A regional grounds service keeps footpaths, school yards and ramps clear of litter, grit and light snow. Walking behind a sweeper on ice and in dust has cost it injuries. It wants a remote-controlled tracked sweeper with a roller broom in front, which throws the sweepings ahead or to either side. Its own workshop will build and repair the machines, so worn brushes must come off in the yard with hand tools.

The machine passes garden gates and travels on a small trailer. It works outdoors in salt, wet and grit, and is parked on ramps. In summer it carries the service's other implements on the same hitch.

| Need | Target or limit |
|---|---|
| Volume | 12 a year |
| Cost to build | at most 9,000 euros each, with no money for tooling |
| Swept width, at every broom angle | at least 800 mm |
| Broom angle | at least 12 degrees to each side |
| Broom lift for transport, at its lowest point | at least 70 mm |
| Width, at every broom angle | at most 1.2 m |
| Length, at every broom angle | at most 2.1 m |
| Mass | at most 250 kg |
| Speed on the level | at least 2.5 km/h |
| Slope, up and down, and parked | 15 % |
| Radio range | at least 250 m; loss of signal stops everything |
| Emergency stop | ISO 13850: releasing it restarts nothing |
| Electrical supply | 24 V, as the service's chargers |
| Air temperature | -20 to +35 °C |
| Brush rings, already stocked | 400 mm outside, 45 mm square bore |
| Other implements | up to 60 kg, on an upright 36 mm socket with an M10 cross bolt |

**Design reasoning**

**1. Three loads size the machine**

My mass budget is 190 kg. A sum over the pieces runs nearer 215, so I calculate with 215.

- Climbing 15 % with 60 kg aboard and 10 % rolling drag takes 275 × 9.81 × (0.148 + 0.10) = 670 N. On a dry path the brush adds about 70 N.
- Against a kerb, the tracks push until they slip: 0.7 × 215 × 9.81 = 1,480 N. At the brush's end, 0.49 m out, that is 725 N·m about the middle.
- I allow 80 N·m at the brush for wet snow, an estimate still to be tested.

**2. Petrol turns the brush, electricity the tracks**

At 335 rpm the brush takes 80 × 35 = 2.8 kW. An electric brush would draw over 117 A at 24 V. A 5.9 kW engine drives it by V-belt instead. One A-section belt on a 75 mm pulley is rated for about half those 2.8 kW, so its maker must confirm the aramid type, or a second belt is needed. Hydrostatic track drives would steer well, but pumps, motors and hoses strain the 9,000 euros. Each track gets a 500 W motor on a 40:1 worm reducer: 1.59 × 40 × 0.7 = 45 N·m. At 105 mm radius, both give 860 N against the 740 N needed. Peak torque is double, for turning on the spot and for short climbs in wet snow. There the brush adds 80 / 0.2 = 400 N, so without the summer implements' 60 kg it takes 215 × 9.81 × 0.248 + 400 = 920 N. The tracks slip first: slope and brush ask for a grip of 0.148 + 400 / (215 × 9.81) = 0.34, and rubber on snow has 0.2 to 0.3. So wet snow on a ramp must be swept downhill. At 75 rpm the machine runs 3 km/h. On a ramp, each spring-applied brake must hold 275 × 9.81 × 0.148 × 0.105 / 2 / 40 = 0.5 N·m at its motor; its rating is still to be settled with the supplier.

The reducer doesn't carry the track. A 25 mm shaft runs in two 6205 bearings in a housing held by the hull side and the inner track plate, and the reducer's hollow shaft floats on its key.

**3. The broom lifts about the crankshaft's line**

The belt joins a fixed engine to a moving broom. With the pivots 100 mm below the crank, a 10 degree lift would bring the shafts 16 mm closer and slacken the belt by 32 mm. With the pivots on the crank's line, nothing changes. The arms swing from -7 to +10 degrees. With the broom straight, the lower end follows 67 mm of bristle wear.

A linear actuator works a rocker and two links. The links have 28 mm slots, so the brush rides up over bumps by itself. A balance spring, stretched 58 mm at 32 N/mm, pulls with 1,860 N at 108 mm: 200 of the broom's estimated 280 N·m. The other 80 leave 140 N on the brush. With broom and 60 kg together, the actuator needs about 1,500 of its 2,500 N.

**4. The drive goes down the slew axis**

The broom must swing under a belt that stays in its plane. A chain case at one end would allow an unbroken brush, but its input would swing 15 degrees out of line with the belt. So the pulley's shaft drives an upright shaft through bevel gears, and a second pair turns the brush from a case between its halves. The belt gives 2.7:1 and each pair 2:1. Catalogue gears of 15 and 30 teeth avoid gear cutting. At the engine's full 16 N·m the upper pinion carries 43 N·m, about 190 MPa at the tooth root, of the 430 or so that case-hardened teeth endure. The price is a strip of about 60 mm under the case that bristles don't reach, though the innermost rings splay toward it. Whether a second pass there will do is still to be asked of the service.

**5. A kerb strike must find solid metal**

- Column: turned in one with the gear case's flange, it turns in two bronze bushes. At the lower bush it sees 434 N·m, or 54 MPa.
- Latch: a 9.5 mm rod drops through the slew plate at 155 mm radius, in five places 7.5 degrees apart. It takes 4,700 N, or 66 MPa in shear; its bending across the 3 mm gap between the plates is to be tested.
- Drawbar: a 76 × 51 mm tube is welded round the column's sleeve and runs to the hitch, so no sheet metal carries the broom. Up-down and sideways bending add to about 140 MPa in S235.
- Hitch: the M10 cross bolt sees about 350 MPa in shear, close to yield for grade 8.8, so it must become 10.9 (about 520). It is cheap to replace.
- Brush shaft: the weak spot. A full strike on the brush's end bends it at its bearing with 1,480 × 0.44 = 650 N·m, about 420 MPa in 25 mm C45. That is about its yield, so it may stay bent. It must change to quenched and tempered 42CrMo4, which yields at about 750.

**6. The belt is also the clutch**

An electromagnetic clutch would cost more and hang on the crankshaft. Here an idler presses the belt's back. A small actuator pulls the idler's arm by Bowden cable through a spring, which reaches (96 - 72) × 6.8 = 160 N and follows as the belt beds in. With 300 degrees of cable bends the actuator needs about 275 of its 500 N. A second spring lifts the idler off. The belt runs uncovered, so safe running is missed: it needs a guard screwed to the gear head, which swings with the belt and comes off with the broom. Its shape has still to be worked out. It must clear the idler's stud, which stands 28 mm outside the belt, and the top cover at full lift, and it can't pass the arms' brackets. So engine pulley and alternator belt need a second guard on the deck, which leaves the charging plug within reach.

**7. Electrics that fail to a standstill**

Two 12 V batteries in series feed 24 V, charged by a belt-driven alternator. The stop button drops a relay that only a separate reset button closes again. That relay, or loss of signal, cuts the drives, closes the brakes and throws out the clutch. A relay that grounds the ignition at rest must be added to the circuit. The board and motor driver sit in a gasketed aluminium box with a gland for each cable. The receiver sits outside, clear of the covers. The engine's harness runs along the left rail. The Bowden cable enters through the rear lid and runs forward inside the frame.

**Making twelve a year without tooling**

- Frame: 38.1 mm square tube and laser-cut S235, MIG welded in a jig.
- Covers, pan and hood: laser-cut DC01 of 1.2 and 1.5 mm, mostly folded.
- Wheels, pulleys, housings, gear cases: turned or milled 6061-T6.
- Shafts: turned C45 with keys. The bores of slew sleeve, sprocket hubs and brush hubs are finished after welding.
- Bought: engine, alternator, gearmotors, actuators, tracks, belts, gears, sealed bearings, brush rings.
- Protection: powder coat, zinc or anodising against salt; shafts and springs are only blackened, so the exposed ones need a zinc-flake coating before release. Both gear cases hold semi-fluid NLGI 00 grease, for cold starts.

**Assembly and service**

1. Weld and coat the frame; fit wheels, track drives and tracks, and tension them by the front wheels.
2. Fit batteries and control box.
3. Pin in the lift frame, rocker and actuator; hook in the balance spring slack; park the lock bolt in the right front post.
4. Set in alternator and engine.
5. Build the broom aside, drop it on the hitch pin, bolt it, lay on the belt and draw up the spring.
6. Fit covers, mast and clutch cable; test every stop with the tracks off the ground.

For new bristles, one nut at each end frees the end hub, and the rings slide off.

**Check against the brief**

- Cost: not costed; bought parts and workshop hours must be summed against the 9,000 euros before release.
- Swept width: met. 940 mm square and 910 at 15 degrees; about 850 if the middle strip is deducted.
- Broom angle: met, 15 degrees.
- Lift: met. 100 mm in the middle, 79 at the trailing end at full angle.
- Width: met, 1,080 mm at full angle.
- Length: met, 1,850 mm at full angle.
- Mass: met by estimate, 190 to 215 kg; to be weighed.
- Speed: met, 3 km/h.
- Slope: met by calculation when dry, missed when sweeping wet snow uphill; the service hasn't yet said whether downhill only is enough. On wet ice rubber grips at about 0.1 against the 0.15 asked, so on bare tracks it slides even parked. A winter kit therefore holds 140 steel studs, two for each link, screwed 10 mm deep into the 12 mm tread blocks. The 50 or so on the ground must add 0.05 × 215 × 9.81 = 105 N, about 2 N each. Climbing in wet snow, grip on ice and brake holding to be tested.
- Radio: receiver rated 300 m; to be tested on the machine.
- Emergency stop: releasing the button restarts nothing, but the ignition relay is missing and the performance level, at least c, must be worked out; then to be tested.
- 24 V supply: met.
- Temperature: to be tested.
- Rings and hitch: met. The cores are 44.45 mm square, the hitch pin 35.6 mm. For an implement that is lighter than the broom or sits closer to the carrier, the balance spring must be slackened first. Emptied, the hitch would jump up with 200 / 0.205 = 980 N, so an M12 bolt first locks the right arm to its front post. At 115 mm from the pivot it takes 200 / 0.115 = 1,740 N, or about 190 MPa in bending at the thread's root. The lift brings the holes in line, and the lock nut is run on only until it touches the arm. The bolt comes out once the next implement is bolted on and the spring set, and before the lift is used again.

Weak spots still open:

- The tracks are 980 mm wide overall, so their outer edges run on unswept ground. A thirteenth ring on each half would cover them, but needs cores, tie rods and hood lengthened to suit.
- Both motors at full load draw 52 A at 80 % efficiency against the alternator's 40, and the batteries make up the rest. A level, dry path takes about 17 A.
- The slew lever's foot bends for good above about 95 N at the lever's tip. It must become 7.94 mm plate, for about 260 N.

**Bare belt, slipping tracks**

The model below still lacks the belt's guards, and without them no machine is released. The studs come as a kit and aren't drawn; until their grip on ice is tested, the machine isn't released for winter.

design.py (build123d, millimetres) builds the pieces and their assembly, and ends with product, the parts list, where each made piece names the folder of its shop programs. Its other words: bodies: what moves as one, the first standing still; joins: how the copies of a body hold; joints: a tree, each at 0 in the pose drawn; stops: copies that meet at the end of a range; loops: pins that close a linkage; couples: gears, screws, belts and cables; rolls: how it runs on the floor; springs: their two ends; cables: drawn only; order: each copy with the way it comes from, and how far; show: about six seconds of the product at work; along: threaded on before the wire is fixed; bends: pressed aside as the other moves; yearly: how many are made in a year; spec: the ratings, loads, sizes and flows of such a product; drives: what moves each axis; tools: tool points with their payload. Part 1 of 4:

FILE: design.py
"""Remote-controlled tracked sweeper. It travels toward -y; +x is its left side; the origin lies under the middle of the brush."""
import functools
import math
from collections import defaultdict

from build123d import *


# Stock: sheet gauges and square tube
T1, T2, T3, T5, T6, T8, T10, T13 = 1.21, 1.52, 3.04, 4.76, 6.35, 7.94, 9.53, 12.7
TUBE, WALL, TUBE_R = 38.1, 2.1, 4
BEAM, DRAWBAR_W = 50.8, 76.2
CORE, SHROUD_T, GASKET_T = 44.45, 2.28, 0.5
SLIP = 0.3  # play of a laser-cut hole round what is welded into it
CLEAR = {3: 3.4, 4: 4.5, 5: 5.5, 6: 6.6, 8: 9, 10: 11, 12: 13.5}
PITCH = {3: 0.5, 4: 0.7, 5: 0.8, 6: 1, 8: 1.25, 10: 1.5, 12: 1.75, 16: 1.5, 20: 1.5, 22: 1.5}
KEYS = {16: (5, 5, 3), 20: (6, 6, 3.5), 25: (8, 7, 4)}  # DIN 6885 by shaft: width, height, depth in the shaft
BEARINGS = {"6004": (20, 42, 12, 27), "6201": (12, 32, 10, 18.4), "6204": (20, 47, 14, 28.6), "6205": (25, 52, 15, 33.6)}
TIGHT = 0.02  # a bearing's seat is so much under its outer ring (N7)
RIVET_NUTS = {5: (7, 12), 6: (9, 14)}  # by thread: body and length; their thin heads lie flush
CLINCH = {5: (6.4, 8.7, 2), 6: (8.7, 11, 4)}  # by thread: hole, body, height
END_TAP = {6: 15, 8: 18, 10: 22, 12: 22}  # depth of the thread in a shaft's end

# Tracks: rubber track 180 x 60 x 35
TRACK_X, TRACK_W, TRACK_LINKS, CARCASS, LUG = 400, 180, 35, 12, 12
WHEEL_R, WHEEL_W, WHEEL_YS = 65, 36, (511, 893, 1275)
WHEEL_DISH = (29.5, 59.5, 15)  # inner radius, outer radius, depth
AXLE_Z = LUG + CARCASS + WHEEL_R
PLATE_GAP, PLATE_H, TENSION_TRAVEL, SPACER_D = 100, 70, 30, 26
CROSS_YS, YOKE_Y, TENSION_BOSS_L = (690, 1080), 592, 50
PLATE_SLOTS, PLATE_SLOT_W = ((790, 120), (987, 110), (1178, 110)), 38  # middle and length of each lightening slot
SPROCKET, SPROCKET_R, SPROCKET_TEETH = (1125, 245), 99, 11
REDUCER_W, REDUCER_PCD, WORM_DROP = 92, 85, 50  # size 50 worm reducer
HOUSING_L, HOUSING_PILOT, HOUSING_D, HOUSING_BODY, HUB_L = 74.5, 62, 104, 52, 42
DRIVE_KEYS = ((45, 40), (186, 28))  # middle and length of each key along the drive shaft
BEARING_SINK, DRIVE_CIRCLIP = 3, (23.9, 1.2)  # the inboard bearing lies so far inside its housing, behind a DIN 471 circlip: groove and thickness

# Hull and upper frame
HULL_X, HULL_FRONT, HULL_REAR, HULL_TOP, HULL_BOTTOM = 297, 432, 1470, 315, 92
HULL_OUT = HULL_X + T3
FLOOR_Z = AXLE_Z + TUBE / 2
FLOOR_TOP = FLOOR_Z + T1
TAIL_Y, TAIL_Z, BACK_TOP = 1400, 190, 445
TOW_EYE, TOW_EYE_D, DRAINS = (1440, 120), 30, [(x, y) for x in (-275, 275) for y in (860, 1380)]
POST_X, POST_Y, POST_FOOT = HULL_X - TUBE / 2, 440, 255
RAIL_Z, PEAK_Y, RAIL_RISE, RAIL_FALL = 541, 952, 9, 15
PEAK_Z = RAIL_Z + (PEAK_Y - POST_Y) * math.tan(math.radians(RAIL_RISE))
RAIL_L = (PEAK_Y - POST_Y) / math.cos(math.radians(RAIL_RISE))
TAIL_RAIL_L = (HULL_REAR - T1 - PEAK_Y) / math.cos(math.radians(RAIL_FALL))
MID_POST_Y, REAR_POST_Y = PEAK_Y - TUBE / 2, HULL_REAR - T1 - TUBE / 2
TIE_S = RAIL_L - 26  # places along a rail are measured from its front end

# Covers
COVER_S, COVER_X, COVER_TOP_X, COVER_SKIRT, COVER_H = (-12, 355), 258, 150, 49, 107
COVER_SCREWS, LID_SCREWS, LID_SEAM = (30, 180, 330), (40, 270, 320, 500), 295
HATCH_S, HATCH_LIP, HATCH_SCREWS = (-30, 200), 12, [(x, s) for x in (-115, 115) for s in (15, 95, 175)]
FILLER = (22, 90)  # the fuel cap, across and along the cover
REGULATOR_SCREWS = [(s, h) for s in (60, 120) for h in (16, 36)]
PANEL_FRONT, PANEL_KNEE, PANEL_TAIL_Z = 782, (906, 405), 331
PANEL_RAIL_SCREWS, PANEL_TAIL_SCREWS, PANEL_POST_ZS, PANEL_DROP = (395, 505), (285, 515), (435, 365), 12
LID_GROMMETS = ((97, 255), (140, 265))  # across and along the lid

# Engine: 223 cc, 20 mm shaft 106 above feet of 162 x 80
CRANK, PTO_X, CRANK_HEIGHT = (560, 385), 150, 106
DECK_Z, DECK_REAR = CRANK[1] - CRANK_HEIGHT, 830
ENGINE_FEET, FOOT_H = [(x, y) for x in (-25, -105) for y in (-81, 81)], 24
STARTER = (-98, 47)
DECK_RIB_YS, DECK_RIB_H = (459, 658), 50
DECK_WINDOWS = ((-210, 490, 220, 140), (-270, 690, 370, 105))  # corner, width and length
LINKAGE_WINDOW = (513, 657)  # its front edge stops the lift frame's tail at 12 degrees
ALTERNATOR, ALTERNATOR_X, ALTERNATOR_EAR = (840, 380), 155, 75
ALTERNATOR_SWING, STAY_Y, STAY_ZS = (70, 98), 922, (445, 500)  # 10 mm in to lay the belt on, 26 mm out to tighten it
BELT_X, ALT_BELT_X = 197, 175
BELT_W, BELT_H, GROOVE_DEPTH, BELT_ANGLE = 13, 8, 11, 38  # V-belt section A
TIGHT_GROOVE, TIGHT_GROOVE_R = 34, 62  # ISO 4183: 34 degrees up to 118 datum diameter, and 75 datum at least
ENGINE_PULLEY_R, ALT_DRIVE_R, ALT_PULLEY_R, PULLEY_R = 40.5, 48, 40.5, 104
KEEPER_T, KEEPER_W, KEEPER_GAP, KEEPER_WRAP, KEEPER_SCREWS = 3, 19.05, 3, 50, (58, 76)
ENGINE_PULLEY_X, ENGINE_PULLEY_L, ALT_DRIVE_L = 160, 47, 25

# Lift: the arms swing about the crankshaft's line, so the belt keeps its length
ARM_X, BRACKET_X, SLEEVE_D, JOURNAL_D, BUSH_D = 245, 235.5, 32, 20, 25
ARM_MID = ARM_X + T10 / 2
HITCH_Y, BEAM_Z, HITCH_D, HITCH_TOP, HITCH_BOLT_Z = 355, 325, 36, 545, 507
HITCH_PLAY, HITCH_CAP_H = 0.4, 21  # the socket is welded after it is bored
ROCKER, ROCKER_UP, ROCKER_DOWN, LINK_L = (620, 296), 62, 50, 70
RAM_Z, LINK_Z = ROCKER[1] + ROCKER_UP, ROCKER[1] - ROCKER_DOWN
RAM_L = MID_POST_Y - ROCKER[0]
LIFT_RANGE, PIVOT_FLOAT = (-7, 10), 1
FLOAT = 28  # slot in the links: the brush can ride up 110 mm over the ground
HORN, HORN_R, HORN_NOSE, BALANCE_X = (CRANK[0], 493), 15, 30, -235  # the balance spring pulls this horn of the right arm back
BALANCE_D, BALANCE_WIRE, BALANCE_L, EYE_BOLT_L, EYE_R = 56, 9, 314, 160, 12.5  # 1860 N bear 200 of the broom's 280 N m
PIN_D, PIN_GRIP, ANCHOR_GRIP = 10, 19.8, 56.5
LOCK_D, LOCK_L, LOCK_ZS = 12, 70, (330, 420)  # the arms' lock bolt, and its holes in the front post: into the right arm, and to park it

# Broom
BRUSH_R, BRUSH_Z, SLEW, SLEW_STEP, SLEW_MAX = 200, 200, -7.5, 7.5, 15
RINGS, RING_W, RING_R, TUFTS, SPLAY = 12, 33.5, 55, 40, 43
CORE_X, CORE_L, HUB_D, HUB_T, HUB_PCD = 68.5, 412, 125, 10, 84
CORE_HUB_X, CORE_HUB_D, CORE_HUB_L, PLUG_WELD_X, BRUSH_SHAFT_X = 66.5, 40, 98, 150, 160
CORE_END, TIE_ROD_X, TIE_ROD_L = CORE_X + CORE_L, 140, 365
HOOD_W, HOOD_Z, HOOD_FRONT, HOOD_REAR, HOOD_LIP, HOOD_FLAP = 1000, 420, -215, 95, 45, (220, 288)
BRACE_X, BRACE_YS = 62, (-50, -187)
HOOD_SCREWS, BRACE_SCREWS = ([(side * BRACE_X, y) for side in (1, -1)] for y in BRACE_YS)
HOOD_BEAM, HOOD_BEAM_L, HOOD_BEAM_Y, HOOD_BEAM_XS = 25.4, 900, 80, (-155, -45, 65)
LEVER, LEVER_WALL, LEVER_AT, LEVER_TOP, LEVER_HOLE_Z = 15.875, 1.6, (6, -97), 622, 588
FOOT_W, FOOT_TOP, LEVER_SCREW_ZS = 25, 538, (440, 485)
INDEX_R, INDEX_AT, LATCH_D, LATCH_KNEE, LATCH_ELBOW, LATCH_BEND = 155, 200, 9.525, 448, 468, 14.5
LATCH_HOLE, LATCH_TIP, LATCH_POINT, LATCH_TOP, LATCH_LIFT, LATCH_PIN_L = 10, 417.5, 2.5, 604, 12, 16
LATCH_GUIDE, GUIDE_ZS, GUIDE_W, GUIDE_L, GUIDE_SCREW_PITCH = (-76, -15), (500, 580), 50, 30, 34
STOP_R, STOP_D = 128, 10
BUSH_FLANGE, END_FLOAT = 3, 0.1  # the column's end float is set by the shim under its circlip
HEAD_Z, HEAD_Y, HEAD_RIGHT, HEAD_LEFT, HEAD_TOP = HOOD_Z + T6 + END_FLOAT + BUSH_FLANGE, 70, -58, 150, 649
HEAD_FLOOR, HEAD_REAR = HEAD_Z + T6, 165
FRONT_SCREW_X, FRONT_SCREW_ZS, BACK_SCREW_XS, BACK_SCREW_Z = 135, (521, 610), (-25, 115), 634
SOCKET_Z, DRAWBAR_YS = HEAD_Z - 8, (8, HITCH_Y + 36)
INPUT_Z, PULLEY_X, PULLEY_L = 588, 166, 45
CARTRIDGE_X, CARTRIDGE_D, CARTRIDGE_FLANGE, CARTRIDGE_PCD, INPUT_BEARING_X = 56, 58, 88, 74, 66
UPPER_ZS, UPPER_HALF, UPPER_FACE, UPPER_BORE, UPPER_FLOOR = (524, 622), 52, 64, 96, 8  # the upper gear case
UPPER_PCD, UPPER_LID_PITCH, UPPER_TAP, BREATHER = 84, 86, 13, 16
PULLEY_DISH = ((19, 72, 8), (19, 95, 5))  # inner radius, outer radius, depth under the rim
IDLER, IDLER_R, IDLER_W, IDLER_DISH = (219, 638), 52, 26, (21, 47, 10)
IDLER_RIB = 2  # between its bearings
IDLER_PIVOT, IDLER_ARM_X, SPRING_Y, BOWDEN_Y = (95, 625), 165, 55, 178
BOWDEN_EYE = (200, 619)  # the clutch spring's lug, behind the idler
IDLER_BUSH, IDLER_BUSH_D, IDLER_BUSH_L = 16, 20, 20
COLUMN_D, COLUMN_JOURNAL, COLUMN_ZS, COLUMN_FLANGE, FLANGE_T = 54, 50, (270, 536), 100, 8
SLEW_SLEEVE_D, SLEW_SEAT, SLEEVE_TOP, SLEEVE_FLANGE, NIPPLE_Z, O_RING_Z = 72, 56, 510, (100, 10), 470, 500
THRUST_SHIM, GEAR_SHIM, CIRCLIP = 2, 1, (47, 2)  # groove and thickness of DIN 471
CASE_W, CASE_HALF, CASE_TOP, CASE_BORE, CAP_PCD, PILOT_D = 84, 76, 82, 128, 142, 69
CAP_X, SEAL = CASE_W / 2 + GASKET_T, (32, 45, 7)
COLUMN_SCREWS = [(x, y) for x in (-26, 26) for y in (-34, 34)]
UPPER_GEARS, LOWER_GEARS = (3, 15, 30, 16), (4, 15, 30, 21)  # module, teeth, teeth, face width
UPRIGHT_ZS, INPUT_X0, PINION_KEY = (244.5, 568.5), 33, 18

# Clutch actuator and its mast
MAST_X, MAST_TIP, MAST_FALL, CLUTCH_L, CLUTCH_W, CLUTCH_H = 152, (768, 757), 23, 215, 68, 38
CLUTCH_X, CLUTCH_ROD_X, CLUTCH_ROD, MAST_STOP = 114, 97, 76, 310
ADJUSTER_L, THIN_NUT, ADJUSTED = 24, 4, 9  # the lower adjuster is backed out by that much; the upper one has 11 mm left
CLUTCH_SCREWS = [(x, s) for x in (97, 127) for s in (120, 195)]
MAST_BOLT_XS, RECEIVER, RECEIVER_PITCH = (173, 197), (930, 655), 36

# Electrics
BOX_Y, BOX_W, BOX_L, BOX_H, BOX_RIM, BOX_LIFT = 1030, 300, 280, 85, 24, 12
BOX_Z, BOX_BOLTS = FLOOR_TOP + BOX_LIFT, [(x, y) for x in (-125, 125) for y in (-75, 95)]
BOX_LID_SCREWS, BOX_GASKET_T, BOX_LID_GAP = [(x, y) for x in (-166, 166) for y in (-110, 110)], 3, 2
FRONT_GLANDS, REAR_GLANDS, GLAND_Z = [-85 + 34 * k for k in range(6)], (-128, -94, 94, 128), 48
MOTOR_GLAND_X, MOTOR_GLAND_Z = 124, 60
BOARD, BOARD_L, BOARD_W, BOARD_T, STANDOFF = (0, -45), 210, 90, 1.6, 8
BOARD_HOLES = [(x, y) for x in (-100, 0, 100) for y in (-40, 40)]
DRIVER, DRIVER_STUDS = (-35, 65), [(x, y) for x in (-51, 51) for y in (-38, 38)]
CONTACTOR, CONTACTOR_STUDS = (75, 65), [(0, -32), (0, 32)]
BATTERY, BATTERY_Y, STRAP_BOLT_X = (77, 181, 167), 1298, 102
STOP_BUTTON, RESET_BUTTON, ISOLATOR, FUSE, STARTER_FUSE = (-150, 390), (-210, 390), (150, 390), (20, 390), (-70, 390)
BLADE_FUSES, CHARGE_FUSE, EQUALISER, SWITCH_PITCH, STUD_PITCH = (150, 347), (20, 347), (-70, 347), 50, (30, 18)
HARNESS_X, ENGINE_PLUG, CHARGING_PLUG = 288, (288, 540, 450), (270, 725, 472)

X, Y, Z = Vector(1, 0, 0), Vector(0, 1, 0), Vector(0, 0, 1)
BASE = (Align.CENTER, Align.CENTER, Align.MIN)
RAIL = Pos(0, POST_Y, RAIL_Z) * Rot(RAIL_RISE, 0, 0)  # the plane of the front rails' tops
TAIL = Pos(0, PEAK_Y, PEAK_Z) * Rot(-RAIL_FALL, 0, 0)  # the plane of the rear rails' tops
MAST = Pos(0, *MAST_TIP) * Rot(-MAST_FALL, 0, 0)  # the underside of the clutch actuator
BROOM = Rot(0, 0, SLEW)


def polar(radius, degrees):
    return radius * math.cos(math.radians(degrees)), radius * math.sin(math.radians(degrees))


def side_view(frame, s, h=0):
    """The y and z of a point s along and h above a sloping frame."""
    p = (frame * Pos(0, s, h)).position
    return p.Y, p.Z


def at(point, axis=Z):
    """A place whose z points along axis; its x points to the rear if the axis lies across the machine."""
    return Plane(point, x_dir=Y if abs(Vector(axis).X) > 0.9 else X, z_dir=axis).location


def under_rail(y):
    """Height of the rails' underside."""
    slope = math.radians(RAIL_RISE if y < PEAK_Y else -RAIL_FALL)
    return PEAK_Z + (y - PEAK_Y) * math.tan(slope) - TUBE / math.cos(slope)


LATCH = polar(INDEX_R, INDEX_AT)
LATCH_SPAN = math.dist(LATCH, LATCH_GUIDE)
LATCH_LINE = [(0, LATCH_TIP), (0, LATCH_KNEE), (LATCH_SPAN, LATCH_ELBOW), (LATCH_SPAN, LATCH_TOP)]
LATCH_PIN_ZS = (GUIDE_ZS[0] - LATCH_LIFT - 1.5, GUIDE_ZS[0] + T3 + 1.5)  # its two stops, under and on the guide's lower leg
GUIDE_SCREWS = [at((HEAD_RIGHT, LATCH_GUIDE[1] + way * GUIDE_SCREW_PITCH / 2, sum(GUIDE_ZS) / 2), -X) for way in (1, -1)]
INDEX_HOLES = [polar(INDEX_R, INDEX_AT + SLEW_STEP * k) for k in range(-2, 3)]
PANEL_SCREWS = ([side_view(RAIL, s, -PANEL_DROP) for s in PANEL_RAIL_SCREWS] + [side_view(TAIL, s, -PANEL_DROP) for s in PANEL_TAIL_SCREWS]
                + list(zip((MID_POST_Y, REAR_POST_Y), PANEL_POST_ZS)))
IDLER_ARM_MID = IDLER_ARM_X + T6 / 2


# ---------------------------------------------------------------- sketches and features that several pieces share

def strip(points, t, plane=Plane.YZ):
    """Section of bent sheet: the metal lies left of the line through points; inside radii are one thickness (1.3 from 3 mm)."""
    line, r = [Vector(*p) for p in points], bend_radius(t)
    ways = [(b - a).normalized() for a, b in zip(line, line[1:])]
    lefts = [Z.cross(w) for w in ways]
    other = [p + (a + b) * (t / (1 + a.dot(b))) for p, a, b in zip(line, lefts[:1] + lefts, lefts + lefts[-1:])]
    with BuildSketch(plane) as section:
        Polygon(*line, *other[::-1], align=None)
        for p, q, a, b in zip(line[1:], other[1:], ways, ways[1:]):
            outside, inside = (p, q) if a.cross(b).Z > 0 else (q, p)
            fillet(section.vertices().sort_by_distance(inside)[0], r)
            fillet(section.vertices().sort_by_distance(outside)[0], r + t)
    return section.sketch


def bend_radius(t):
    return t if t < 3 else round(1.3 * t)


def flange(start, end, toward, t, leg, ears=0):
    """A square bend and its leg on a sheet's edge from start to end, which lie on the face that looks toward the leg. The leg is longer than the bend by ears at each end."""
    start, run, r = Vector(start), Vector(end) - Vector(start), bend_radius(t)
    plane = Plane(start, x_dir=run.cross(toward), z_dir=run)
    with BuildPart() as part:
        with BuildSketch(plane):
            with Locations((0, -r)):
                Circle(r + t)
                Circle(r, mode=Mode.SUBTRACT)
                Rectangle(r + t, r + t, align=Align.MIN, mode=Mode.INTERSECT)
        extrude(amount=run.length)
        with BuildSketch(plane.offset(-ears)):
            with Locations((r, -r)):
                Rectangle(t, leg - r, align=(Align.MIN, Align.MAX))
        extrude(amount=run.length + 2 * ears)
    return part.part


def flat_bar(line, t, w, bend):
    """Flat bar bent along a middle line of (x, z) corners; it starts level."""
    with BuildPart() as part:
        with BuildLine(Plane.XZ) as path:
            FilletPolyline(*line, radius=bend)
        with BuildSketch(Plane.YZ.offset(line[0][0])):
            with Locations((0, line[0][1])):
                Rectangle(w, t)
        sweep(path=path.wire())
    return part.part


def stepped(outside, inside=(), start=0, lead=0.5):
    """Half section of a turned piece. outside and inside: (diameter, length) from z = start up; an inside diameter of 0 is solid. Outer corners get a lead-in chamfer."""
    def chain(steps):
        z, points = start, []
        for d, length in steps:
            points += [Vector(d / 2, z), Vector(d / 2, z + length)]
            z += length
        return points
    corners = chain(outside) + chain(inside or [(0, sum(length for _, length in outside))])[::-1]
    points = []
    for a, p, b in zip(corners[-1:] + corners, corners, corners[1:] + corners[:1]):
        room = min((p - a).length, (b - p).length)
        if (p - a).cross(b - p).Z > 0 and p.X > 0 and room > 2.2 * lead:
            points += [p + (a - p).normalized() * lead, p + (b - p).normalized() * lead]
        else:
            points.append(p)
    with BuildSketch(Plane.XZ) as section:
        Polygon(*points, align=None)
    return section.sketch


def tapped(place, d, depth=None):
    """A blind tapped hole that goes down from place: thread, three pitches of core hole, the drill's point."""
    depth, core = depth or END_TAP[d], round(d - PITCH[d] + 0.01, 1)
    floor = depth + 3 * PITCH[d]
    with BuildPart() as hole:
        with BuildSketch(Plane.XZ):
            Polygon((0, 0), (0, -floor - 0.3 * core), (core / 2, -floor), (core / 2, -depth), (d / 2, -depth), (d / 2, 0), align=None)
        revolve(axis=Axis.Z)
    return place * hole.part


def key_seat(d, z, length, above=5):
    """The pocket for a parallel key in a shaft along z, on its +x side; it reaches higher than the key by above."""
    width, height, depth = KEYS[d]
    with BuildPart() as seat:
        with BuildSketch(Plane.YZ.offset(d / 2 - depth)):
            with Locations((0, z)):
                SlotOverall(length, width, rotation=90)
        extrude(amount=height + above)
    return seat.part


def keyway_top(d):
    return d / 2 - KEYS[d][2] + KEYS[d][1] + 0.3


def keyway(d):
    """The broached keyway of a hub along z."""
    return Solid.make_box(keyway_top(d), KEYS[d][0], 400, Plane((0, -KEYS[d][0] / 2, -200)))


def dish(z, sizes, way):
    """A ring-shaped recess in the face at z, which looks toward way (1 or -1)."""
    inner, outer, depth = sizes
    with BuildPart() as recess:
        with BuildSketch(Plane.XY.offset(z - way * depth)):
            Circle(outer)
            Circle(inner, mode=Mode.SUBTRACT)
        extrude(amount=way * (depth + 10))
    return recess.part


def vee(r, z, depth, width=BELT_W, angle=BELT_ANGLE):
    """Corners of a V-belt's or a groove's section, with its back at radius r."""
    narrow = width / 2 - depth * math.tan(math.radians(angle / 2))
    return [(r, z - width / 2), (r, z + width / 2), (r - depth, z + narrow), (r - depth, z - narrow)]


def groove(r, z):
    with BuildSketch(Plane.XZ) as section:
        Polygon(*vee(r, z, GROOVE_DEPTH, angle=TIGHT_GROOVE if r < TIGHT_GROOVE_R else BELT_ANGLE), align=None)
    return section.sketch


def shaft_groove(d, z, width):
    """What a ring groove of diameter d takes from a shaft along z, from z up."""
    return make_ring(d, d + 20, width, z)


def round_wheels(wheels):
    """The closed line round wheels (y, z, radius), counter-clockwise; a negative radius is a wheel on its back."""
    spans = []
    for (y0, z0, r0), (y1, z1, r1) in zip(wheels, wheels[1:] + wheels[:1]):
        turn = math.atan2(z1 - z0, y1 - y0) + math.asin((r0 - r1) / math.hypot(y1 - y0, z1 - z0))
        out = Vector(math.sin(turn), -math.cos(turn))
        spans.append((Vector(y0, z0) + out * r0, Vector(y1, z1) + out * r1))
    edges = []
    for (a, b), (c, d) in zip(spans[-1:] + spans, spans):
        edges += [Edge.make_tangent_arc(b, b - a, c), Edge.make_line(c, d)]
    return edges


def box_tube(w, h, length, wall=WALL, r=TUBE_R, start=0, end=0):
    """Tube along z from 0 to length; its ends are mitred, rising toward +y by start and end degrees."""
    with BuildPart() as tube:
        with BuildSketch(Plane.XY.offset(-h)):
            RectangleRounded(w, h, r)
            RectangleRounded(w - 2 * wall, h - 2 * wall, r - wall, mode=Mode.SUBTRACT)
        extrude(amount=length + 2 * h)
        split(bisect_by=Plane(Rot(start, 0, 0)), keep=Keep.TOP)
        split(bisect_by=Plane(Pos(0, 0, length) * Rot(end, 0, 0)), keep=Keep.BOTTOM)
    return tube.part


def make_rivet_nut(d, bored=True):
    """z = 0 is the wall's outer face. Without its bore it is the countersunk hole that takes it."""
    body, length = RIVET_NUTS[d]
    with BuildPart() as part:
        with BuildSketch(Plane.XZ):
            Polygon((bored * d / 2, 0), (bored * d / 2, -length), (body / 2, -length), (body / 2, -0.5), (body / 2 + 0.5, 0), align=None)
        revolve(axis=Axis.Z)
    return part.part


def nut_holes(places, d=5):
    return [p * make_rivet_nut(d, False) for p in places]


def wall_holes(places, d, depth=WALL + 1):
    """Holes that go down from each place through one wall."""
    return [p * Solid.make_cylinder(d / 2, depth, Plane((0, 0, -depth))) for p in places]


# ---------------------------------------------------------------- welded frame

def make_hull_side():
    ear = 28
    with BuildPart() as part:
        with BuildSketch(Plane.YZ) as outline:
            Polygon((HULL_FRONT, HULL_BOTTOM), (HULL_REAR, HULL_BOTTOM), (HULL_REAR, HULL_TOP), (ROCKER[0] + 40, HULL_TOP),
                    (ROCKER[0] + 20, ROCKER[1] + ear), (CRANK[0] + ear, ROCKER[1] + ear), (CRANK[0] + ear, CRANK[1]), (CRANK[0] - ear, CRANK[1]),
                    (CRANK[0] - ear, HULL_TOP), (HULL_FRONT, HULL_TOP), align=None)
            fillet([v for v in outline.vertices() if v.Y < CRANK[1] - 1], 8)
            with Locations(CRANK):
                Circle(ear)
            with Locations(TOW_EYE):  # to tow it by, and to lash it on a trailer
                Circle(TOW_EYE_D / 2, mode=Mode.SUBTRACT)
            with Locations(*[(y, AXLE_Z) for y in CROSS_YS]):
                RectangleRounded(TUBE + SLIP, TUBE, TUBE_R - 1, mode=Mode.SUBTRACT)
            with Locations(CRANK, ROCKER):
                Circle((SLEEVE_D + SLIP) / 2, mode=Mode.SUBTRACT)
            with Locations(SPROCKET):
                Circle((HOUSING_PILOT + SLIP) / 2, mode=Mode.SUBTRACT)
                with PolarLocations(REDUCER_PCD / 2, 4, 45):
                    Circle(CLEAR[8] / 2, mode=Mode.SUBTRACT)
        extrude(amount=T3)
    return part.part


def make_track_plate(inner):
    front, rear = WHEEL_YS[0] - TENSION_TRAVEL / 2, WHEEL_YS[-1]
    with BuildPart() as part:
        with BuildSketch(Plane.YZ):
            with Locations(((front + rear) / 2, AXLE_Z)):
                SlotCenterToCenter(rear - front, PLATE_H)
            if inner:  # its tower carries the outer end of the sprocket's bearing housing
                y, z = SPROCKET
                Polygon((y - 115, AXLE_Z), (y + 115, AXLE_Z), (y + 62, z + 15), (y - 62, z + 15), align=None)
                with Locations(SPROCKET):
                    Circle(HOUSING_D / 2 + 14)
                    Circle((HOUSING_D + SLIP) / 2, mode=Mode.SUBTRACT)
                with Locations((y, (AXLE_Z + z - HOUSING_D / 2) / 2 + 12)):
                    SlotOverall(120, PLATE_SLOT_W, mode=Mode.SUBTRACT)
            for y, length in PLATE_SLOTS:
                with Locations((y, AXLE_Z)):
                    SlotOverall(length, PLATE_SLOT_W, mode=Mode.SUBTRACT)
            with Locations((WHEEL_YS[0], AXLE_Z)):
                SlotCenterToCenter(TENSION_TRAVEL, CLEAR[10], mode=Mode.SUBTRACT)
            with Locations(*[(y, AXLE_Z) for y in WHEEL_YS[1:]]):
                Circle(CLEAR[10] / 2, mode=Mode.SUBTRACT)
            with Locations(*[(y, AXLE_Z) for y in CROSS_YS]):
                RectangleRounded(TUBE + SLIP, TUBE + SLIP, TUBE_R, mode=Mode.SUBTRACT)
            with Locations((CROSS_YS[0] - 45, AXLE_Z)):  # window on the tension screw
                RectangleRounded(26, 26, 5, mode=Mode.SUBTRACT)
        extrude(amount=T5)
    return part.part


CROSS_L = 2 * (TRACK_X + PLATE_GAP / 2 + T5)


def make_cross_tube():
    with BuildPart() as part:
        add(box_tube(TUBE, TUBE, CROSS_L))
        with BuildSketch(Plane.YZ):
            with Locations((0, CROSS_L / 2 - TRACK_X), (0, CROSS_L / 2 + TRACK_X)):
                Circle(22.5 / 2)
        extrude(amount=TUBE, both=True, mode=Mode.SUBTRACT)
    return part.part


def make_tension_boss():  # takes the tension screw's nuts, which would crush the tube
    with BuildPart() as part:
        revolve(stepped([(22.225, TENSION_BOSS_L)], [(13, TENSION_BOSS_L)], -TENSION_BOSS_L / 2), Axis.Z)
    return part.part


def make_floor_rib():  # under the batteries
    with BuildPart() as part:
        with BuildSketch(Plane.XZ) as outline:
            Polygon((-HULL_X, FLOOR_Z), (-HULL_X, HULL_BOTTOM), (-HULL_X / 2, FLOOR_Z - 32), (HULL_X / 2, FLOOR_Z - 32), (HULL_X, HULL_BOTTOM), (HULL_X, FLOOR_Z), align=None)
        extrude(outline.sketch, T3, Y)
    return part.part


def make_belly_pan():  # front wall, floor and back wall in one
    with BuildPart() as part:
        extrude(strip([(HULL_FRONT, DECK_Z - 6), (HULL_FRONT, FLOOR_Z), (TAIL_Y, FLOOR_Z), (HULL_REAR, TAIL_Z), (HULL_REAR, BACK_TOP)], T1), HULL_X, both=True)
        with BuildSketch(Plane.XY.offset(FLOOR_Z)):
            with Locations(*[(PTO_X + x, CRANK[0] + y) for x, y in ENGINE_FEET]):  # drains, and the way to the engine bolts
                Circle(15)
            with Locations(*DRAINS):
                Circle(8)
            with Locations(*[(x, BOX_Y + y) for x, y in BOX_BOLTS], (-STRAP_BOLT_X, BATTERY_Y), (STRAP_BOLT_X, BATTERY_Y)):
                Circle(CLEAR[6] / 2)
        extrude(amount=T1, mode=Mode.SUBTRACT)
        with BuildSketch(Plane.XZ.offset(-HULL_REAR)):
            with Locations(STOP_BUTTON, RESET_BUTTON, ISOLATOR):
                Circle(22.5 / 2)  # 22 mm panel device, IEC 60947-5-1
            with Locations(ISOLATOR, FUSE, STARTER_FUSE, BLADE_FUSES, CHARGE_FUSE, EQUALISER):
                with GridLocations(SWITCH_PITCH, 0, 2, 1):
                    Circle(CLEAR[5] / 2)
            with Locations((0, 280)):  # cooling slots
                with GridLocations(30, 0, 15, 1):
                    SlotOverall(90, 8, rotation=90)
        extrude(amount=T1, mode=Mode.SUBTRACT)
    return part.part


def make_engine_deck():
    front, lip = HULL_FRONT + T1, DECK_Z - 32
    with BuildPart() as part:
        extrude(strip([(DECK_REAR, lip), (DECK_REAR, DECK_Z), (front, DECK_Z), (front, lip)], T3), HULL_X, both=True)
        with BuildSketch(Plane.XY.offset(DECK_Z)):
            with Locations(*[(PTO_X + x, CRANK[0] + y) for x, y in ENGINE_FEET]):  # slots line up the belt
                SlotCenterToCenter(6, CLEAR[8])
            with Locations(*[(BELT_X, CRANK[0] + y) for y in KEEPER_SCREWS]):
                Circle(CLINCH[5][0] / 2)
            with Locations((BRACKET_X, LINKAGE_WINDOW[0])):
                RectangleRounded(80, LINKAGE_WINDOW[1] - LINKAGE_WINDOW[0], 4, align=Align.MIN)
            for x, y, w, length in DECK_WINDOWS:  # cooling air from below
                with Locations((x, y)):
                    RectangleRounded(w, length, 20, align=Align.MIN)
        extrude(amount=-T3, mode=Mode.SUBTRACT)
    return part.part


def make_deck_rib():  # one runs from side to side beside each pair of engine bolts
    top = DECK_Z - T3
    with BuildPart() as part:
        with BuildSketch(Plane.XZ) as outline:
            half = [(HULL_X, top), (HULL_X, top - DECK_RIB_H / 2), (HULL_X / 2, top - DECK_RIB_H)]
            Polygon(*half, *[(-x, z) for x, z in half[::-1]], align=None)
        extrude(outline.sketch, T3, Y)
    return part.part


def make_rail_cap():
    with BuildPart() as part:
        with BuildSketch():
            RectangleRounded(TUBE - 1, TUBE - 1, TUBE_R - 0.5)
        extrude(amount=T2)
    return part.part


def make_spring_lug():  # on the right mid post
    with BuildPart() as part:
        with BuildSketch():
            with Locations((16, 0)):
                RectangleRounded(HULL_X + BALANCE_X + 10, 36, 5, align=(Align.MAX, Align.CENTER))
            Circle(CLEAR[12] / 2, mode=Mode.SUBTRACT)
        extrude(amount=T8)
    return part.part


def make_pivot_bracket():
    r = 22
    with BuildPart() as part:
        with BuildSketch(Plane.YZ) as outline:
            Polygon((CRANK[0] - 50, DECK_Z), (ROCKER[0] + 35, DECK_Z), (ROCKER[0] + r, ROCKER[1] + r), (CRANK[0] + r, ROCKER[1] + r),
                    (CRANK[0] + r, CRANK[1] + r), (CRANK[0] - r, CRANK[1] + r), align=None)
            fillet([v for v in outline.vertices() if v.Y > DECK_Z + 1], 15)
            with Locations(CRANK, ROCKER):
                Circle((12 + SLIP) / 2, mode=Mode.SUBTRACT)
        extrude(amount=T5)
    return part.part


def make_alternator_bracket():
    """Its foot stands on the deck, and a bent stay ties its top to the left mid post"""
    y, z = ALTERNATOR
    with BuildPart() as part:
        with BuildSketch(Plane.YZ) as outline:
            Polygon((y - 85, DECK_Z), (y + 15, DECK_Z), (STAY_Y - 10, z - 25), (STAY_Y, STAY_ZS[0] - 20), (STAY_Y, STAY_ZS[1]), (y - 42, STAY_ZS[1] - 25), align=None)
            fillet([v for v in outline.vertices() if v.Y > DECK_Z + 1 and v.X < STAY_Y - 1], 12)
            with Locations(ALTERNATOR):
                Circle(ALT_PULLEY_R + 2.5, mode=Mode.SUBTRACT)
            with Locations((y, z - ALTERNATOR_EAR)):
                Circle(CLEAR[8] / 2, mode=Mode.SUBTRACT)
            SlotArc(Edge.make_circle(2 * ALTERNATOR_EAR, Plane((y, z - ALTERNATOR_EAR, 0)), *ALTERNATOR_SWING), CLEAR[8], mode=Mode.SUBTRACT)  # tensions the belt
        extrude(amount=T5)
        add(flange((T5, STAY_Y, STAY_ZS[0]), (T5, STAY_Y, STAY_ZS[1]), X, T5, HULL_X - TUBE - ALTERNATOR_X - T5))
    return part.part


def post_length(y, foot):
    return under_rail(y) - foot


def make_front_post():
    with BuildPart() as part:
        add(box_tube(TUBE, TUBE, post_length(POST_Y + TUBE / 2, DECK_Z), end=RAIL_RISE))
        add(wall_holes([at((TUBE / 2, 0, z - DECK_Z), X) for z in LOCK_ZS], LOCK_D + SLIP, TUBE), mode=Mode.SUBTRACT)  # both posts are alike; the right one takes the lock bolt
        add(wall_holes([at((0, -TUBE / 2, 8), -Y)], 6), mode=Mode.SUBTRACT)  # drains it
    return part.part


def make_mid_post(side):
    with BuildPart() as part:
        add(box_tube(TUBE, TUBE, post_length(MID_POST_Y, POST_FOOT), end=RAIL_RISE))
        add(nut_holes([at((side * TUBE / 2, 0, PANEL_POST_ZS[0] - POST_FOOT), X * side)]), mode=Mode.SUBTRACT)
        if side > 0:  # for the lift actuator's pin
            add(wall_holes([at((TUBE / 2, 0, RAM_Z - POST_FOOT), X)], PIN_D, TUBE), mode=Mode.SUBTRACT)
    return part.part


def make_rear_post(side):
    with BuildPart() as part:
        add(box_tube(TUBE, TUBE, post_length(REAR_POST_Y, POST_FOOT), end=-RAIL_FALL))
        add(nut_holes([at((side * TUBE / 2, 0, PANEL_POST_ZS[1] - POST_FOOT), X * side)]), mode=Mode.SUBTRACT)
    return part.part


def rail_start(slope):
    """How far a plumb-cut rail's middle line begins behind its top edge."""
    return -TUBE / 2 * math.tan(math.radians(slope))


def make_rail(side, length, slope, top_screws, side_screws):
    """Along z; its top is the -y face. Both ends are cut plumb."""
    with BuildPart() as part:
        add(box_tube(TUBE, TUBE, length, start=-slope, end=-slope))
        add(nut_holes([at((0, -TUBE / 2, s - rail_start(slope)), -Y) for s in top_screws]), mode=Mode.SUBTRACT)
        add(nut_holes([at((side * TUBE / 2, PANEL_DROP - TUBE / 2, s - rail_start(slope)), X * side) for s in side_screws]), mode=Mode.SUBTRACT)
    return part.part


def make_front_rail(side):
    return make_rail(side, RAIL_L, RAIL_RISE, COVER_SCREWS, PANEL_RAIL_SCREWS)


def make_rear_rail(side):
    return make_rail(side, TAIL_RAIL_L, -RAIL_FALL, LID_SCREWS, PANEL_TAIL_SCREWS)


TIE_L = 2 * (HULL_X - TUBE)


def make_tie():
    with BuildPart() as part:
        add(box_tube(TUBE, TUBE, TIE_L))
        add(nut_holes([at((0, TUBE / 2, TIE_L / 2 + x), Y) for x in MAST_BOLT_XS], 6), mode=Mode.SUBTRACT)
    return part.part


def tray_corners(w, length, z):
    return [(-w / 2, -length / 2, z), (w / 2, -length / 2, z), (w / 2, length / 2, z), (-w / 2, length / 2, z)]


PAD_SQUEEZED = 4
TRAY = (2 * (BATTERY[0] + PAD_SQUEEZED), BATTERY[1] + 2 * PAD_SQUEEZED)


def make_battery_tray():  # lined with foam, which takes up the batteries' scatter
    w, length = TRAY
    corners = tray_corners(w - 2 * T2, length - 2 * T2, T2)
    with BuildPart() as part:
        with BuildSketch():
            Rectangle(w - 2 * T2, length - 2 * T2)
            RectangleRounded(w - 50, length - 50, 10, mode=Mode.SUBTRACT)
        extrude(amount=T2)
        add([flange(a, b, Z, T2, 25) for a, b in zip(corners, corners[1:] + corners[:1])])
    return part.part


STRAP_T, STRAP_W, STRAP_BEND = 2, 25.4, 5
STRAP_X, STRAP_Z = TRAY[0] / 2 + 5, T2 + BATTERY[2] + PAD_SQUEEZED
STRAP_LINE = [(-STRAP_BOLT_X - 14, STRAP_T / 2), (-STRAP_X, STRAP_T / 2), (-STRAP_X, STRAP_Z + STRAP_T / 2)]
STRAP_LINE += [(-x, z) for x, z in STRAP_LINE[::-1]]


def make_battery_strap():
    with BuildPart() as part:
        add(flat_bar(STRAP_LINE, STRAP_T, STRAP_W, STRAP_BEND))
        with GridLocations(2 * STRAP_BOLT_X, 0, 2, 1):
            Hole(CLEAR[6] / 2)
    return part.part


def make_battery_pad():  # 6 mm foam, drawn as squeezed
    with BuildPart() as part:
        Box(2 * BATTERY[0] - 14, 25, PAD_SQUEEZED, align=(Align.CENTER, Align.CENTER, Align.MAX))
    return part.part


# ---------------------------------------------------------------- running gear

def make_wheel():
    _, outer, width, _ = BEARINGS["6204"]
    with BuildPart() as part:
        revolve(stepped([(2 * WHEEL_R, WHEEL_W)], [(outer - TIGHT, width), (outer - 6, WHEEL_W - 2 * width), (outer - TIGHT, width)], -WHEEL_W / 2, 0.8), Axis.Z)
        add([dish(way * WHEEL_W / 2, WHEEL_DISH, way) for way in (1, -1)], mode=Mode.SUBTRACT)
    return part.part


AXLE_L = PLATE_GAP - 0.4


def make_axle():
    collar = WHEEL_W - 2 * BEARINGS["6204"][2]
    with BuildPart() as part:
        revolve(stepped([(20, (AXLE_L - collar) / 2), (25.4, collar), (20, (AXLE_L - collar) / 2)], start=-AXLE_L / 2), Axis.Z)
        add([tapped(at(Z * (way * AXLE_L / 2), Z * way), 10) for way in (1, -1)], mode=Mode.SUBTRACT)
    return part.part


def make_wheel_spacer():
    length = (PLATE_GAP - WHEEL_W) / 2
    with BuildPart() as part:
        revolve(stepped([(SPACER_D, length)], [(20.2, length)]), Axis.Z)
    return part.part


def make_tension_yoke():  # its forks push on the front wheel's spacers
    half, reach = 40, YOKE_Y - WHEEL_YS[0]
    with BuildPart() as part:
        extrude(strip([(half, -4), (half, reach), (-half, reach), (-half, -4)], T5, Plane.XY), 20, both=True)
        with BuildSketch(Plane.YZ):
            Circle(SPACER_D / 2)
            Rectangle(10, SPACER_D, align=(Align.MAX, Align.CENTER))
        extrude(amount=half, both=True, mode=Mode.SUBTRACT)
        add(wall_holes([at((0, reach, 0), Y)], CLEAR[12], T5), mode=Mode.SUBTRACT)
    return part.part


HOUSING_X = HULL_X + 0.5
HOUSING_SPIGOT = HULL_OUT - HOUSING_X
DRIVE_X0, INBOARD_BEARING_X = HULL_X - REDUCER_W + 2, HOUSING_X + BEARING_SINK
DRIVE_L = HOUSING_X + HOUSING_L + HUB_L - 2 - DRIVE_X0


def make_bearing_housing():
    _, outer, width, _ = BEARINGS["6205"]
    with BuildPart() as part:
        revolve(stepped([(HOUSING_PILOT, HOUSING_SPIGOT), (HOUSING_D, HOUSING_BODY), (66, HOUSING_L - HOUSING_SPIGOT - HOUSING_BODY)],
                        [(outer - TIGHT, BEARING_SINK + width), (outer - 7, HOUSING_L - BEARING_SINK - 2 * width), (outer - TIGHT, width)]), Axis.Z)
        with PolarLocations(REDUCER_PCD / 2, 4, 45):
            Hole(CLEAR[8] / 2)
    return part.part


def make_drive_shaft():  # its own two bearings locate it; the reducer's hollow shaft floats on its key, on anti-seize paste
    width, groove_w = BEARINGS["6205"][2], DRIVE_CIRCLIP[1] + 0.1
    inboard, collar = INBOARD_BEARING_X + width - DRIVE_X0, HOUSING_L - BEARING_SINK - 2 * width
    with BuildPart() as part:
        revolve(stepped([(25, inboard), (31.75, collar), (25, DRIVE_L - inboard - collar)]), Axis.Z)
        add([key_seat(25, z, length) for z, length in DRIVE_KEYS], mode=Mode.SUBTRACT)
        add([shaft_groove(DRIVE_CIRCLIP[0], inboard - width - groove_w, groove_w), tapped(at((0, 0, DRIVE_L)), 8)], mode=Mode.SUBTRACT)
    return part.part


def make_sprocket_hub(reamed=True):  # its bore is reamed once the sprocket is welded on
    seat = TRACK_X - T13 / 2 - HOUSING_X - HOUSING_L
    with BuildPart() as part:
        revolve(stepped([(32, 2), (60, seat - 2), (52, HUB_L - seat)], [(24.5, HUB_L)], lead=0.8), Axis.Z)
        if reamed:
            Hole(25 / 2)
        add(keyway(25), mode=Mode.SUBTRACT)
    return part.part


def make_sprocket():
    with BuildPart() as part:
        with BuildSketch() as outline:
            Circle(SPROCKET_R)
            with PolarLocations(SPROCKET_R, SPROCKET_TEETH):
                Polygon((-4, -14), (11, -6), (11, 6), (-4, 14), align=None)
            fillet(outline.vertices(), 3)
            Circle((52 + SLIP) / 2, mode=Mode.SUBTRACT)
            with PolarLocations(60, 6):
                Circle(23, mode=Mode.SUBTRACT)
        extrude(amount=T13 / 2, both=True)
    return part.part


def make_end_washer(outside, screw, t):
    with BuildPart() as part:
        Cylinder(outside / 2, t, align=BASE)
        Hole(CLEAR[screw] / 2)
    return part.part


def track_line(lift):
    return round_wheels([(*SPROCKET, SPROCKET_R + lift), (WHEEL_YS[0], AXLE_Z, WHEEL_R + lift), (WHEEL_YS[-1], AXLE_Z, WHEEL_R + lift)])


def make_track():
    """In the xy plane: x is the machine's y. Tread blocks outside, two rows of guide lugs inside, a window for each sprocket tooth."""
    cord, half = track_line(CARCASS / 2), CARCASS / 2
    pitch = sum(e.length for e in cord) / TRACK_LINKS
    wrap = cord[0] @ 0 - Vector(*SPROCKET)
    first = (2 * math.pi / SPROCKET_TEETH - math.atan2(wrap.Y, wrap.X)) * (SPROCKET_R + half)

    def station(s):  # x along the track, y across it, z outward
        s %= pitch * TRACK_LINKS
        for edge in cord:
            if s <= edge.length:
                way = edge % (s / edge.length)
                return Plane(edge @ (s / edge.length), x_dir=way, z_dir=way.cross(Z)).location
            s -= edge.length

    def block(y, foot, crown, z0, z1):
        dx, dy = (foot[0] - crown[0]) / 2, (foot[1] - crown[1]) / 2
        wedge = Solid.make_wedge(foot[0], abs(z1 - z0), foot[1], dx, dy, foot[0] - dx, foot[1] - dy)
        return Pos(0, y, z0) * Rot(math.copysign(90, z1 - z0), 0, 0) * Pos(-foot[0] / 2, 0, -foot[1] / 2) * wedge

    top = half + LUG - 0.01
    on_link = [block(y, (30, 50), (16, 42), half - 3, top) for y in (-64, 0, 64)] + [block(y, (32, 18), (16, 10), 1 - half, -half - 20) for y in (-29, 29)]
    on_window = [block(y, (26, 40), (14, 28), half - 3, top) for y in (-33, 33)]
    window = block(0, (28, 18), (28, 18), -half - 3, half + 3)
    windows, links = ([station(first + (k + shift) * pitch) for k in range(TRACK_LINKS)] for shift in (0, 0.5))
    with BuildPart() as part:
        with BuildSketch():
            add(Face(Wire(track_line(CARCASS))))
            add(Face(Wire(track_line(0))), mode=Mode.SUBTRACT)
        extrude(amount=TRACK_W / 2, both=True)
        add([p * window for p in windows], mode=Mode.SUBTRACT)
        add([p * b for p in links for b in on_link] + [p * b for p in windows for b in on_window])
    return part.part


REDUCER_HOLES = [(side, *polar(REDUCER_PCD / 2, 45 + 90 * k)) for side in (1, -1) for k in range(4)]


def make_gearmotor():  # worm reducer, motor and brake; the origin is the middle of its hollow shaft
    with BuildPart() as part:
        with BuildSketch(Plane.YZ):
            with Locations((0, -12)):
                RectangleRounded(120, 144, 14)
        extrude(amount=REDUCER_W / 2 - 4, both=True)
        Cylinder(52, REDUCER_W, rotation=(0, 90, 0))
        with Locations(at((0, -60, -WORM_DROP), -Y)):
            Cylinder(30, 16, align=BASE)
            with Locations((0, 0, 16)):
                Box(86, 86, 12, align=BASE)
                Cylinder(41, 185, align=BASE)
                Cylinder(36, 235, align=BASE)
            with Locations((0, 55, 225)):  # the brake's hand release
                Box(14, 44, 5)
        Cylinder(16.6, REDUCER_W, rotation=(0, 90, 0), mode=Mode.SUBTRACT)
        add(wall_holes([at((s * REDUCER_W / 2, y, z), X * s) for s, y, z in REDUCER_HOLES], 8, 18), mode=Mode.SUBTRACT)
    return part.part


def make_gearmotor_output():
    with BuildPart() as part:
        Cylinder(16.5, REDUCER_W + 1)
        Hole(25 / 2)
        add(keyway(25), mode=Mode.SUBTRACT)
    return part.part


# ---------------------------------------------------------------- engine and alternator; the engine's origin is where its shaft leaves the case

def make_crankcase():
    with BuildPart() as part:
        with BuildSketch(Plane.YZ.offset(-8)):
            RectangleRounded(128, 180, 34)
        extrude(amount=-142)
        with Locations((-65, 0, -CRANK_HEIGHT)):
            Box(112, 190, FOOT_H, align=BASE)
        with BuildSketch(Plane.YZ.offset(-8)):  # the side cover's boss, ribs and bolts
            Circle(30)
            with PolarLocations(40, 6, 30):
                Rectangle(36, 5)
            with GridLocations(100, 70, 2, 3):
                Circle(7)
        extrude(amount=8)
        with Locations(Pos(-80, 0, 0) * Rot(25 - 90, 0, 0)):  # the cylinder leans back
            with Locations((0, 0, 50)):
                Box(76, 76, 145, align=BASE)
            with Locations(*[(0, 0, 78 + 11 * k) for k in range(8)]):
                Box(112, 108, 3)
        with Locations(Pos(-65, -60, -62) * Rot(60, 0, 0)):  # oil filler
            Cylinder(12, 38, align=BASE)
        Cylinder(12.6, 120, rotation=(0, 90, 0), mode=Mode.SUBTRACT)
        add(wall_holes([at((x, y, -CRANK_HEIGHT), -Z) for x, y in ENGINE_FEET], 10, FOOT_H), mode=Mode.SUBTRACT)
    return part.part


def make_engine_top():  # fan shroud, recoil starter, tank, silencer and air cleaner
    with BuildPart() as part:
        with Locations((-128, -38, 183)):
            Box(245, 194, 104)
        fillet(part.edges(), 20)
        with Locations((-128, -38, 160)):  # the tank's seam
            Box(251, 200, 4)
        with Locations((-128, -45, 230)):
            Cylinder(32, 24, align=BASE)
        with Locations((-90, -10, 90)):
            Box(120, 50, 45, align=BASE)
        with BuildSketch(Plane.YZ.offset(-150)):
            with Locations((15, 18)):
                RectangleRounded(290, 236, 90)
        extrude(amount=-85)
        with Locations(at((-235, 0, 0), -X)):
            Cone(92, 76, 45, align=BASE)
        with BuildSketch(Plane.XY.offset(134)):
            with Locations((-74, 146)):
                RectangleRounded(136, 124, 18)
            with Locations((-205, 142)):
                RectangleRounded(130, 116, 24)
        extrude(amount=94)
        with Locations(at((-115, 205, 180), Y)):  # the exhaust blows up and to the right, behind the top cover
            Cylinder(14, 46, align=BASE)
        with Locations(Pos(-115, 236, 180) * Rot(0, -35, 0)):
            Cylinder(13, 80, align=BASE)
        add(make_crankcase(), mode=Mode.SUBTRACT)
    return part.part


def make_starter():
    with BuildPart() as part:
        revolve(stepped([(56, 34), (68, 36), (64, 58), (67, 5), (58, 9), (24, 8)], lead=1.5), Axis.Z)  # nose, can, end cap and bearing boss
        with Locations((0, 0, 142)):  # through bolts
            with GridLocations(0, 42, 1, 2):
                Cylinder(4, 4, align=BASE)
    return part.part


def make_crankshaft():
    with BuildPart() as part:
        revolve(stepped([(25, 60 + ENGINE_PULLEY_X - PTO_X), (20, 37)], start=-60), Axis.Z)
        add(key_seat(20, 29, 28), mode=Mode.SUBTRACT)
        add(wall_holes([Pos(0, 0, ENGINE_PULLEY_X - PTO_X + 37)], 8, 20), mode=Mode.SUBTRACT)
    return part.part


def make_engine_pulley():
    with BuildPart() as part:
        revolve(stepped([(2 * ALT_DRIVE_R, ALT_DRIVE_L), (2 * ENGINE_PULLEY_R, ENGINE_PULLEY_L - ALT_DRIVE_L)], [(20, ENGINE_PULLEY_L - 8), (36, 8)]), Axis.Z)
        for x, r in ((ALT_BELT_X, ALT_DRIVE_R), (BELT_X, ENGINE_PULLEY_R)):
            revolve(groove(r, x - ENGINE_PULLEY_X), Axis.Z, mode=Mode.SUBTRACT)
        add(keyway(20), mode=Mode.SUBTRACT)
    return part.part


KEEPER_R, KEEPER_BEND = ENGINE_PULLEY_R + KEEPER_GAP + KEEPER_T / 2, 6
KEEPER_LINE = [(KEEPER_SCREWS[1] + 9, KEEPER_T / 2 - CRANK_HEIGHT), (KEEPER_R, KEEPER_T / 2 - CRANK_HEIGHT),
               (KEEPER_R, KEEPER_R * math.tan(math.radians(KEEPER_WRAP / 2))), polar(KEEPER_R, KEEPER_WRAP)]


def make_belt_keeper():  # keeps the slack belt in the engine pulley's groove; the origin lies on the crankshaft
    with BuildPart() as part:
        add(flat_bar(KEEPER_LINE, KEEPER_T, KEEPER_W, KEEPER_BEND))
        with Locations(*[(x, 0) for x in KEEPER_SCREWS]):
            Hole(CLEAR[5] / 2)
    return part.part

def make_alternator():  # its face is z = 0
    with BuildPart() as part:
        revolve(stepped([(104, 28), (124, 102)], start=-130, lead=6), Axis.Z)
        with BuildSketch():
            SlotCenterToCenter(2 * ALTERNATOR_EAR, 26, rotation=90)
        extrude(amount=-18)
        with Locations((0, 0, -30), (0, 0, -80)):  # cooling slots
            with PolarLocations(62, 18):
                Box(8, 7, 18, mode=Mode.SUBTRACT)
        Cylinder(8.6, 80, mode=Mode.SUBTRACT)
        add(wall_holes([Pos(0, way * ALTERNATOR_EAR) for way in (1, -1)], 8, 18), mode=Mode.SUBTRACT)
    return part.part


def make_alternator_rotor():
    z = ALT_BELT_X - ALTERNATOR_X
    with BuildPart() as part:
        revolve(stepped([(17, 40 + z - 10), (2 * ALT_PULLEY_R, 20), (24, 8)], start=-40), Axis.Z)
        revolve(groove(ALT_PULLEY_R, z), Axis.Z, mode=Mode.SUBTRACT)
    return part.part


BROOM_BELT = [(*CRANK, ENGINE_PULLEY_R), (*IDLER, -IDLER_R), (0, INPUT_Z, PULLEY_R)]
ALT_BELT = [(*CRANK, ALT_DRIVE_R), (*ALTERNATOR, ALT_PULLEY_R)]


def make_belt(wheels):
    """In the xy plane: x is the machine's y."""
    back = round_wheels(wheels)
    way = back[0] % 0
    with BuildPart() as part:
        with BuildSketch(Plane(back[0] @ 0, x_dir=way.cross(Z), z_dir=way)):
            Polygon(*vee(0, 0, BELT_H, BELT_W - 0.04), align=None)
        sweep(path=Wire(back))
    return part.part


# ---------------------------------------------------------------- lift

def bar(a, ra, b, rb):
    """The outline round two circles."""
    return Face(Wire(round_wheels([(*a, ra), (*b, rb)])))


def make_lift_arm(tail):  # the left one has a tail for the links, the right one a horn for the balance spring
    with BuildPart() as part:
        with BuildSketch(Plane.YZ):
            with Locations((HITCH_Y, BEAM_Z)):
                RectangleRounded(BEAM + 12, BEAM + 12, 8)
            knee = (CRANK[0] - 75, BEAM_Z + 6)
            add([bar((HITCH_Y, BEAM_Z), 24, knee, 26), bar(knee, 26, CRANK, 24)])
            if tail:
                add(bar(CRANK, 24, (ROCKER[0] - LINK_L, LINK_Z), 14))
                with Locations((ROCKER[0] - LINK_L, LINK_Z)):
                    Circle(PIN_D / 2, mode=Mode.SUBTRACT)
            else:
                neck = (HORN[0] - HORN_NOSE, HORN[1])
                add([bar(CRANK, 24, neck, HORN_R), bar(neck, HORN_R, HORN, HORN_R)])
                with Locations(HORN):
                    Circle(6.5, mode=Mode.SUBTRACT)
                with Locations((POST_Y + TUBE / 2, LOCK_ZS[0])):  # for the lock bolt
                    Circle(CLEAR[LOCK_D] / 2, mode=Mode.SUBTRACT)
            with Locations(CRANK):
                Circle(BUSH_D / 2, mode=Mode.SUBTRACT)
            with Locations((HITCH_Y, BEAM_Z)):  # vents the beam
                Circle(6, mode=Mode.SUBTRACT)
        extrude(amount=T10)
    return part.part


def make_lift_beam():
    with BuildPart() as part:
        add(box_tube(BEAM, BEAM, 2 * ARM_X))
        add(wall_holes([at((0, BEAM / 2, ARM_X), Y)], HITCH_D, BEAM), mode=Mode.SUBTRACT)
    return part.part


HITCH_Z0 = BEAM_Z - BEAM / 2 - 5


def make_hitch_pin():
    with BuildPart() as part:
        revolve(stepped([(HITCH_D - 0.2, BEAM + 5), (44.45, SOCKET_Z - BEAM_Z - BEAM / 2), (HITCH_D - HITCH_PLAY, HITCH_TOP - 1 - SOCKET_Z)], start=HITCH_Z0, lead=1), Axis.Z)
        add(tapped(Pos(0, 0, HITCH_TOP - 1), 10, 18), mode=Mode.SUBTRACT)
        add(wall_holes([at((HITCH_D / 2, 0, HITCH_BOLT_Z), X)], 10.2, HITCH_D), mode=Mode.SUBTRACT)
    return part.part


def make_hitch_cap():
    with BuildPart() as part:
        revolve(stepped([(52, 6), (28, HITCH_CAP_H - 6)], [(CLEAR[10], HITCH_CAP_H)], lead=1), Axis.Z)
    return part.part


def make_pivot_sleeve():
    journal = ARM_X + T10 + 2 + PIVOT_FLOAT - BRACKET_X
    length = HULL_OUT + 4 - BRACKET_X
    with BuildPart() as part:
        revolve(stepped([(JOURNAL_D - 0.12, journal), (SLEEVE_D, length - journal - 4), (44, 4)], [(12.5, length)]), Axis.Z)
    return part.part


def make_pivot_bush():
    length = ARM_X + T10 - BRACKET_X - PIVOT_FLOAT
    with BuildPart() as part:
        revolve(stepped([(BUSH_D + 0.05, length), (31, 2)], [(JOURNAL_D, length + 2)], T10 - length, 0.4), Axis.Z)
    return part.part


def make_rocker():
    with BuildPart() as part:
        with BuildSketch():
            add([bar((0, 0), 22, (0, ROCKER_UP), 12), bar((0, 0), 22, (0, -ROCKER_DOWN), 13)])
            Circle(BUSH_D / 2, mode=Mode.SUBTRACT)
            with Locations((0, ROCKER_UP), (0, -ROCKER_DOWN)):
                Circle(PIN_D / 2, mode=Mode.SUBTRACT)
        extrude(amount=T10)
    return part.part


def make_link():
    """The origin is the rocker's pin. The link only pushes: the lift frame's pin lies in the near end of a slot, and runs forward when the ground lifts the brush"""
    with BuildPart() as part:
        with BuildSketch():
            with Locations((-(LINK_L + FLOAT) / 2, 0)):
                SlotCenterToCenter(LINK_L + FLOAT, 26)
            Circle(PIN_D / 2, mode=Mode.SUBTRACT)
            with Locations((-LINK_L - FLOAT / 2, 0)):
                SlotOverall(FLOAT + PIN_D + 0.1, PIN_D + SLIP, mode=Mode.SUBTRACT)
        extrude(amount=T5)
    return part.part


def make_eye_bolt():
    """DIN 444 LB M12; the origin is the middle of its eye."""
    with BuildPart() as part:
        Cylinder(6, EYE_BOLT_L, align=(Align.CENTER, Align.CENTER, Align.MAX))
        Cylinder(EYE_R, 14, rotation=(0, 90, 0))
        Cylinder(6, 14, rotation=(0, 90, 0), mode=Mode.SUBTRACT)
    return part.part


def make_clevis_pin(grip):
    """The head's underside is z = 0; the groove takes a DIN 6799 clip of size 8."""
    with BuildPart() as part:
        revolve(stepped([(PIN_D - 0.06, grip + 3.5), (15.875, 3)], start=-grip - 3.5), Axis.Z)
        with BuildSketch(Plane.XY.offset(-grip)):
            Circle(PIN_D)
            Circle(4, mode=Mode.SUBTRACT)
        extrude(amount=-1.1, mode=Mode.SUBTRACT)
    return part.part
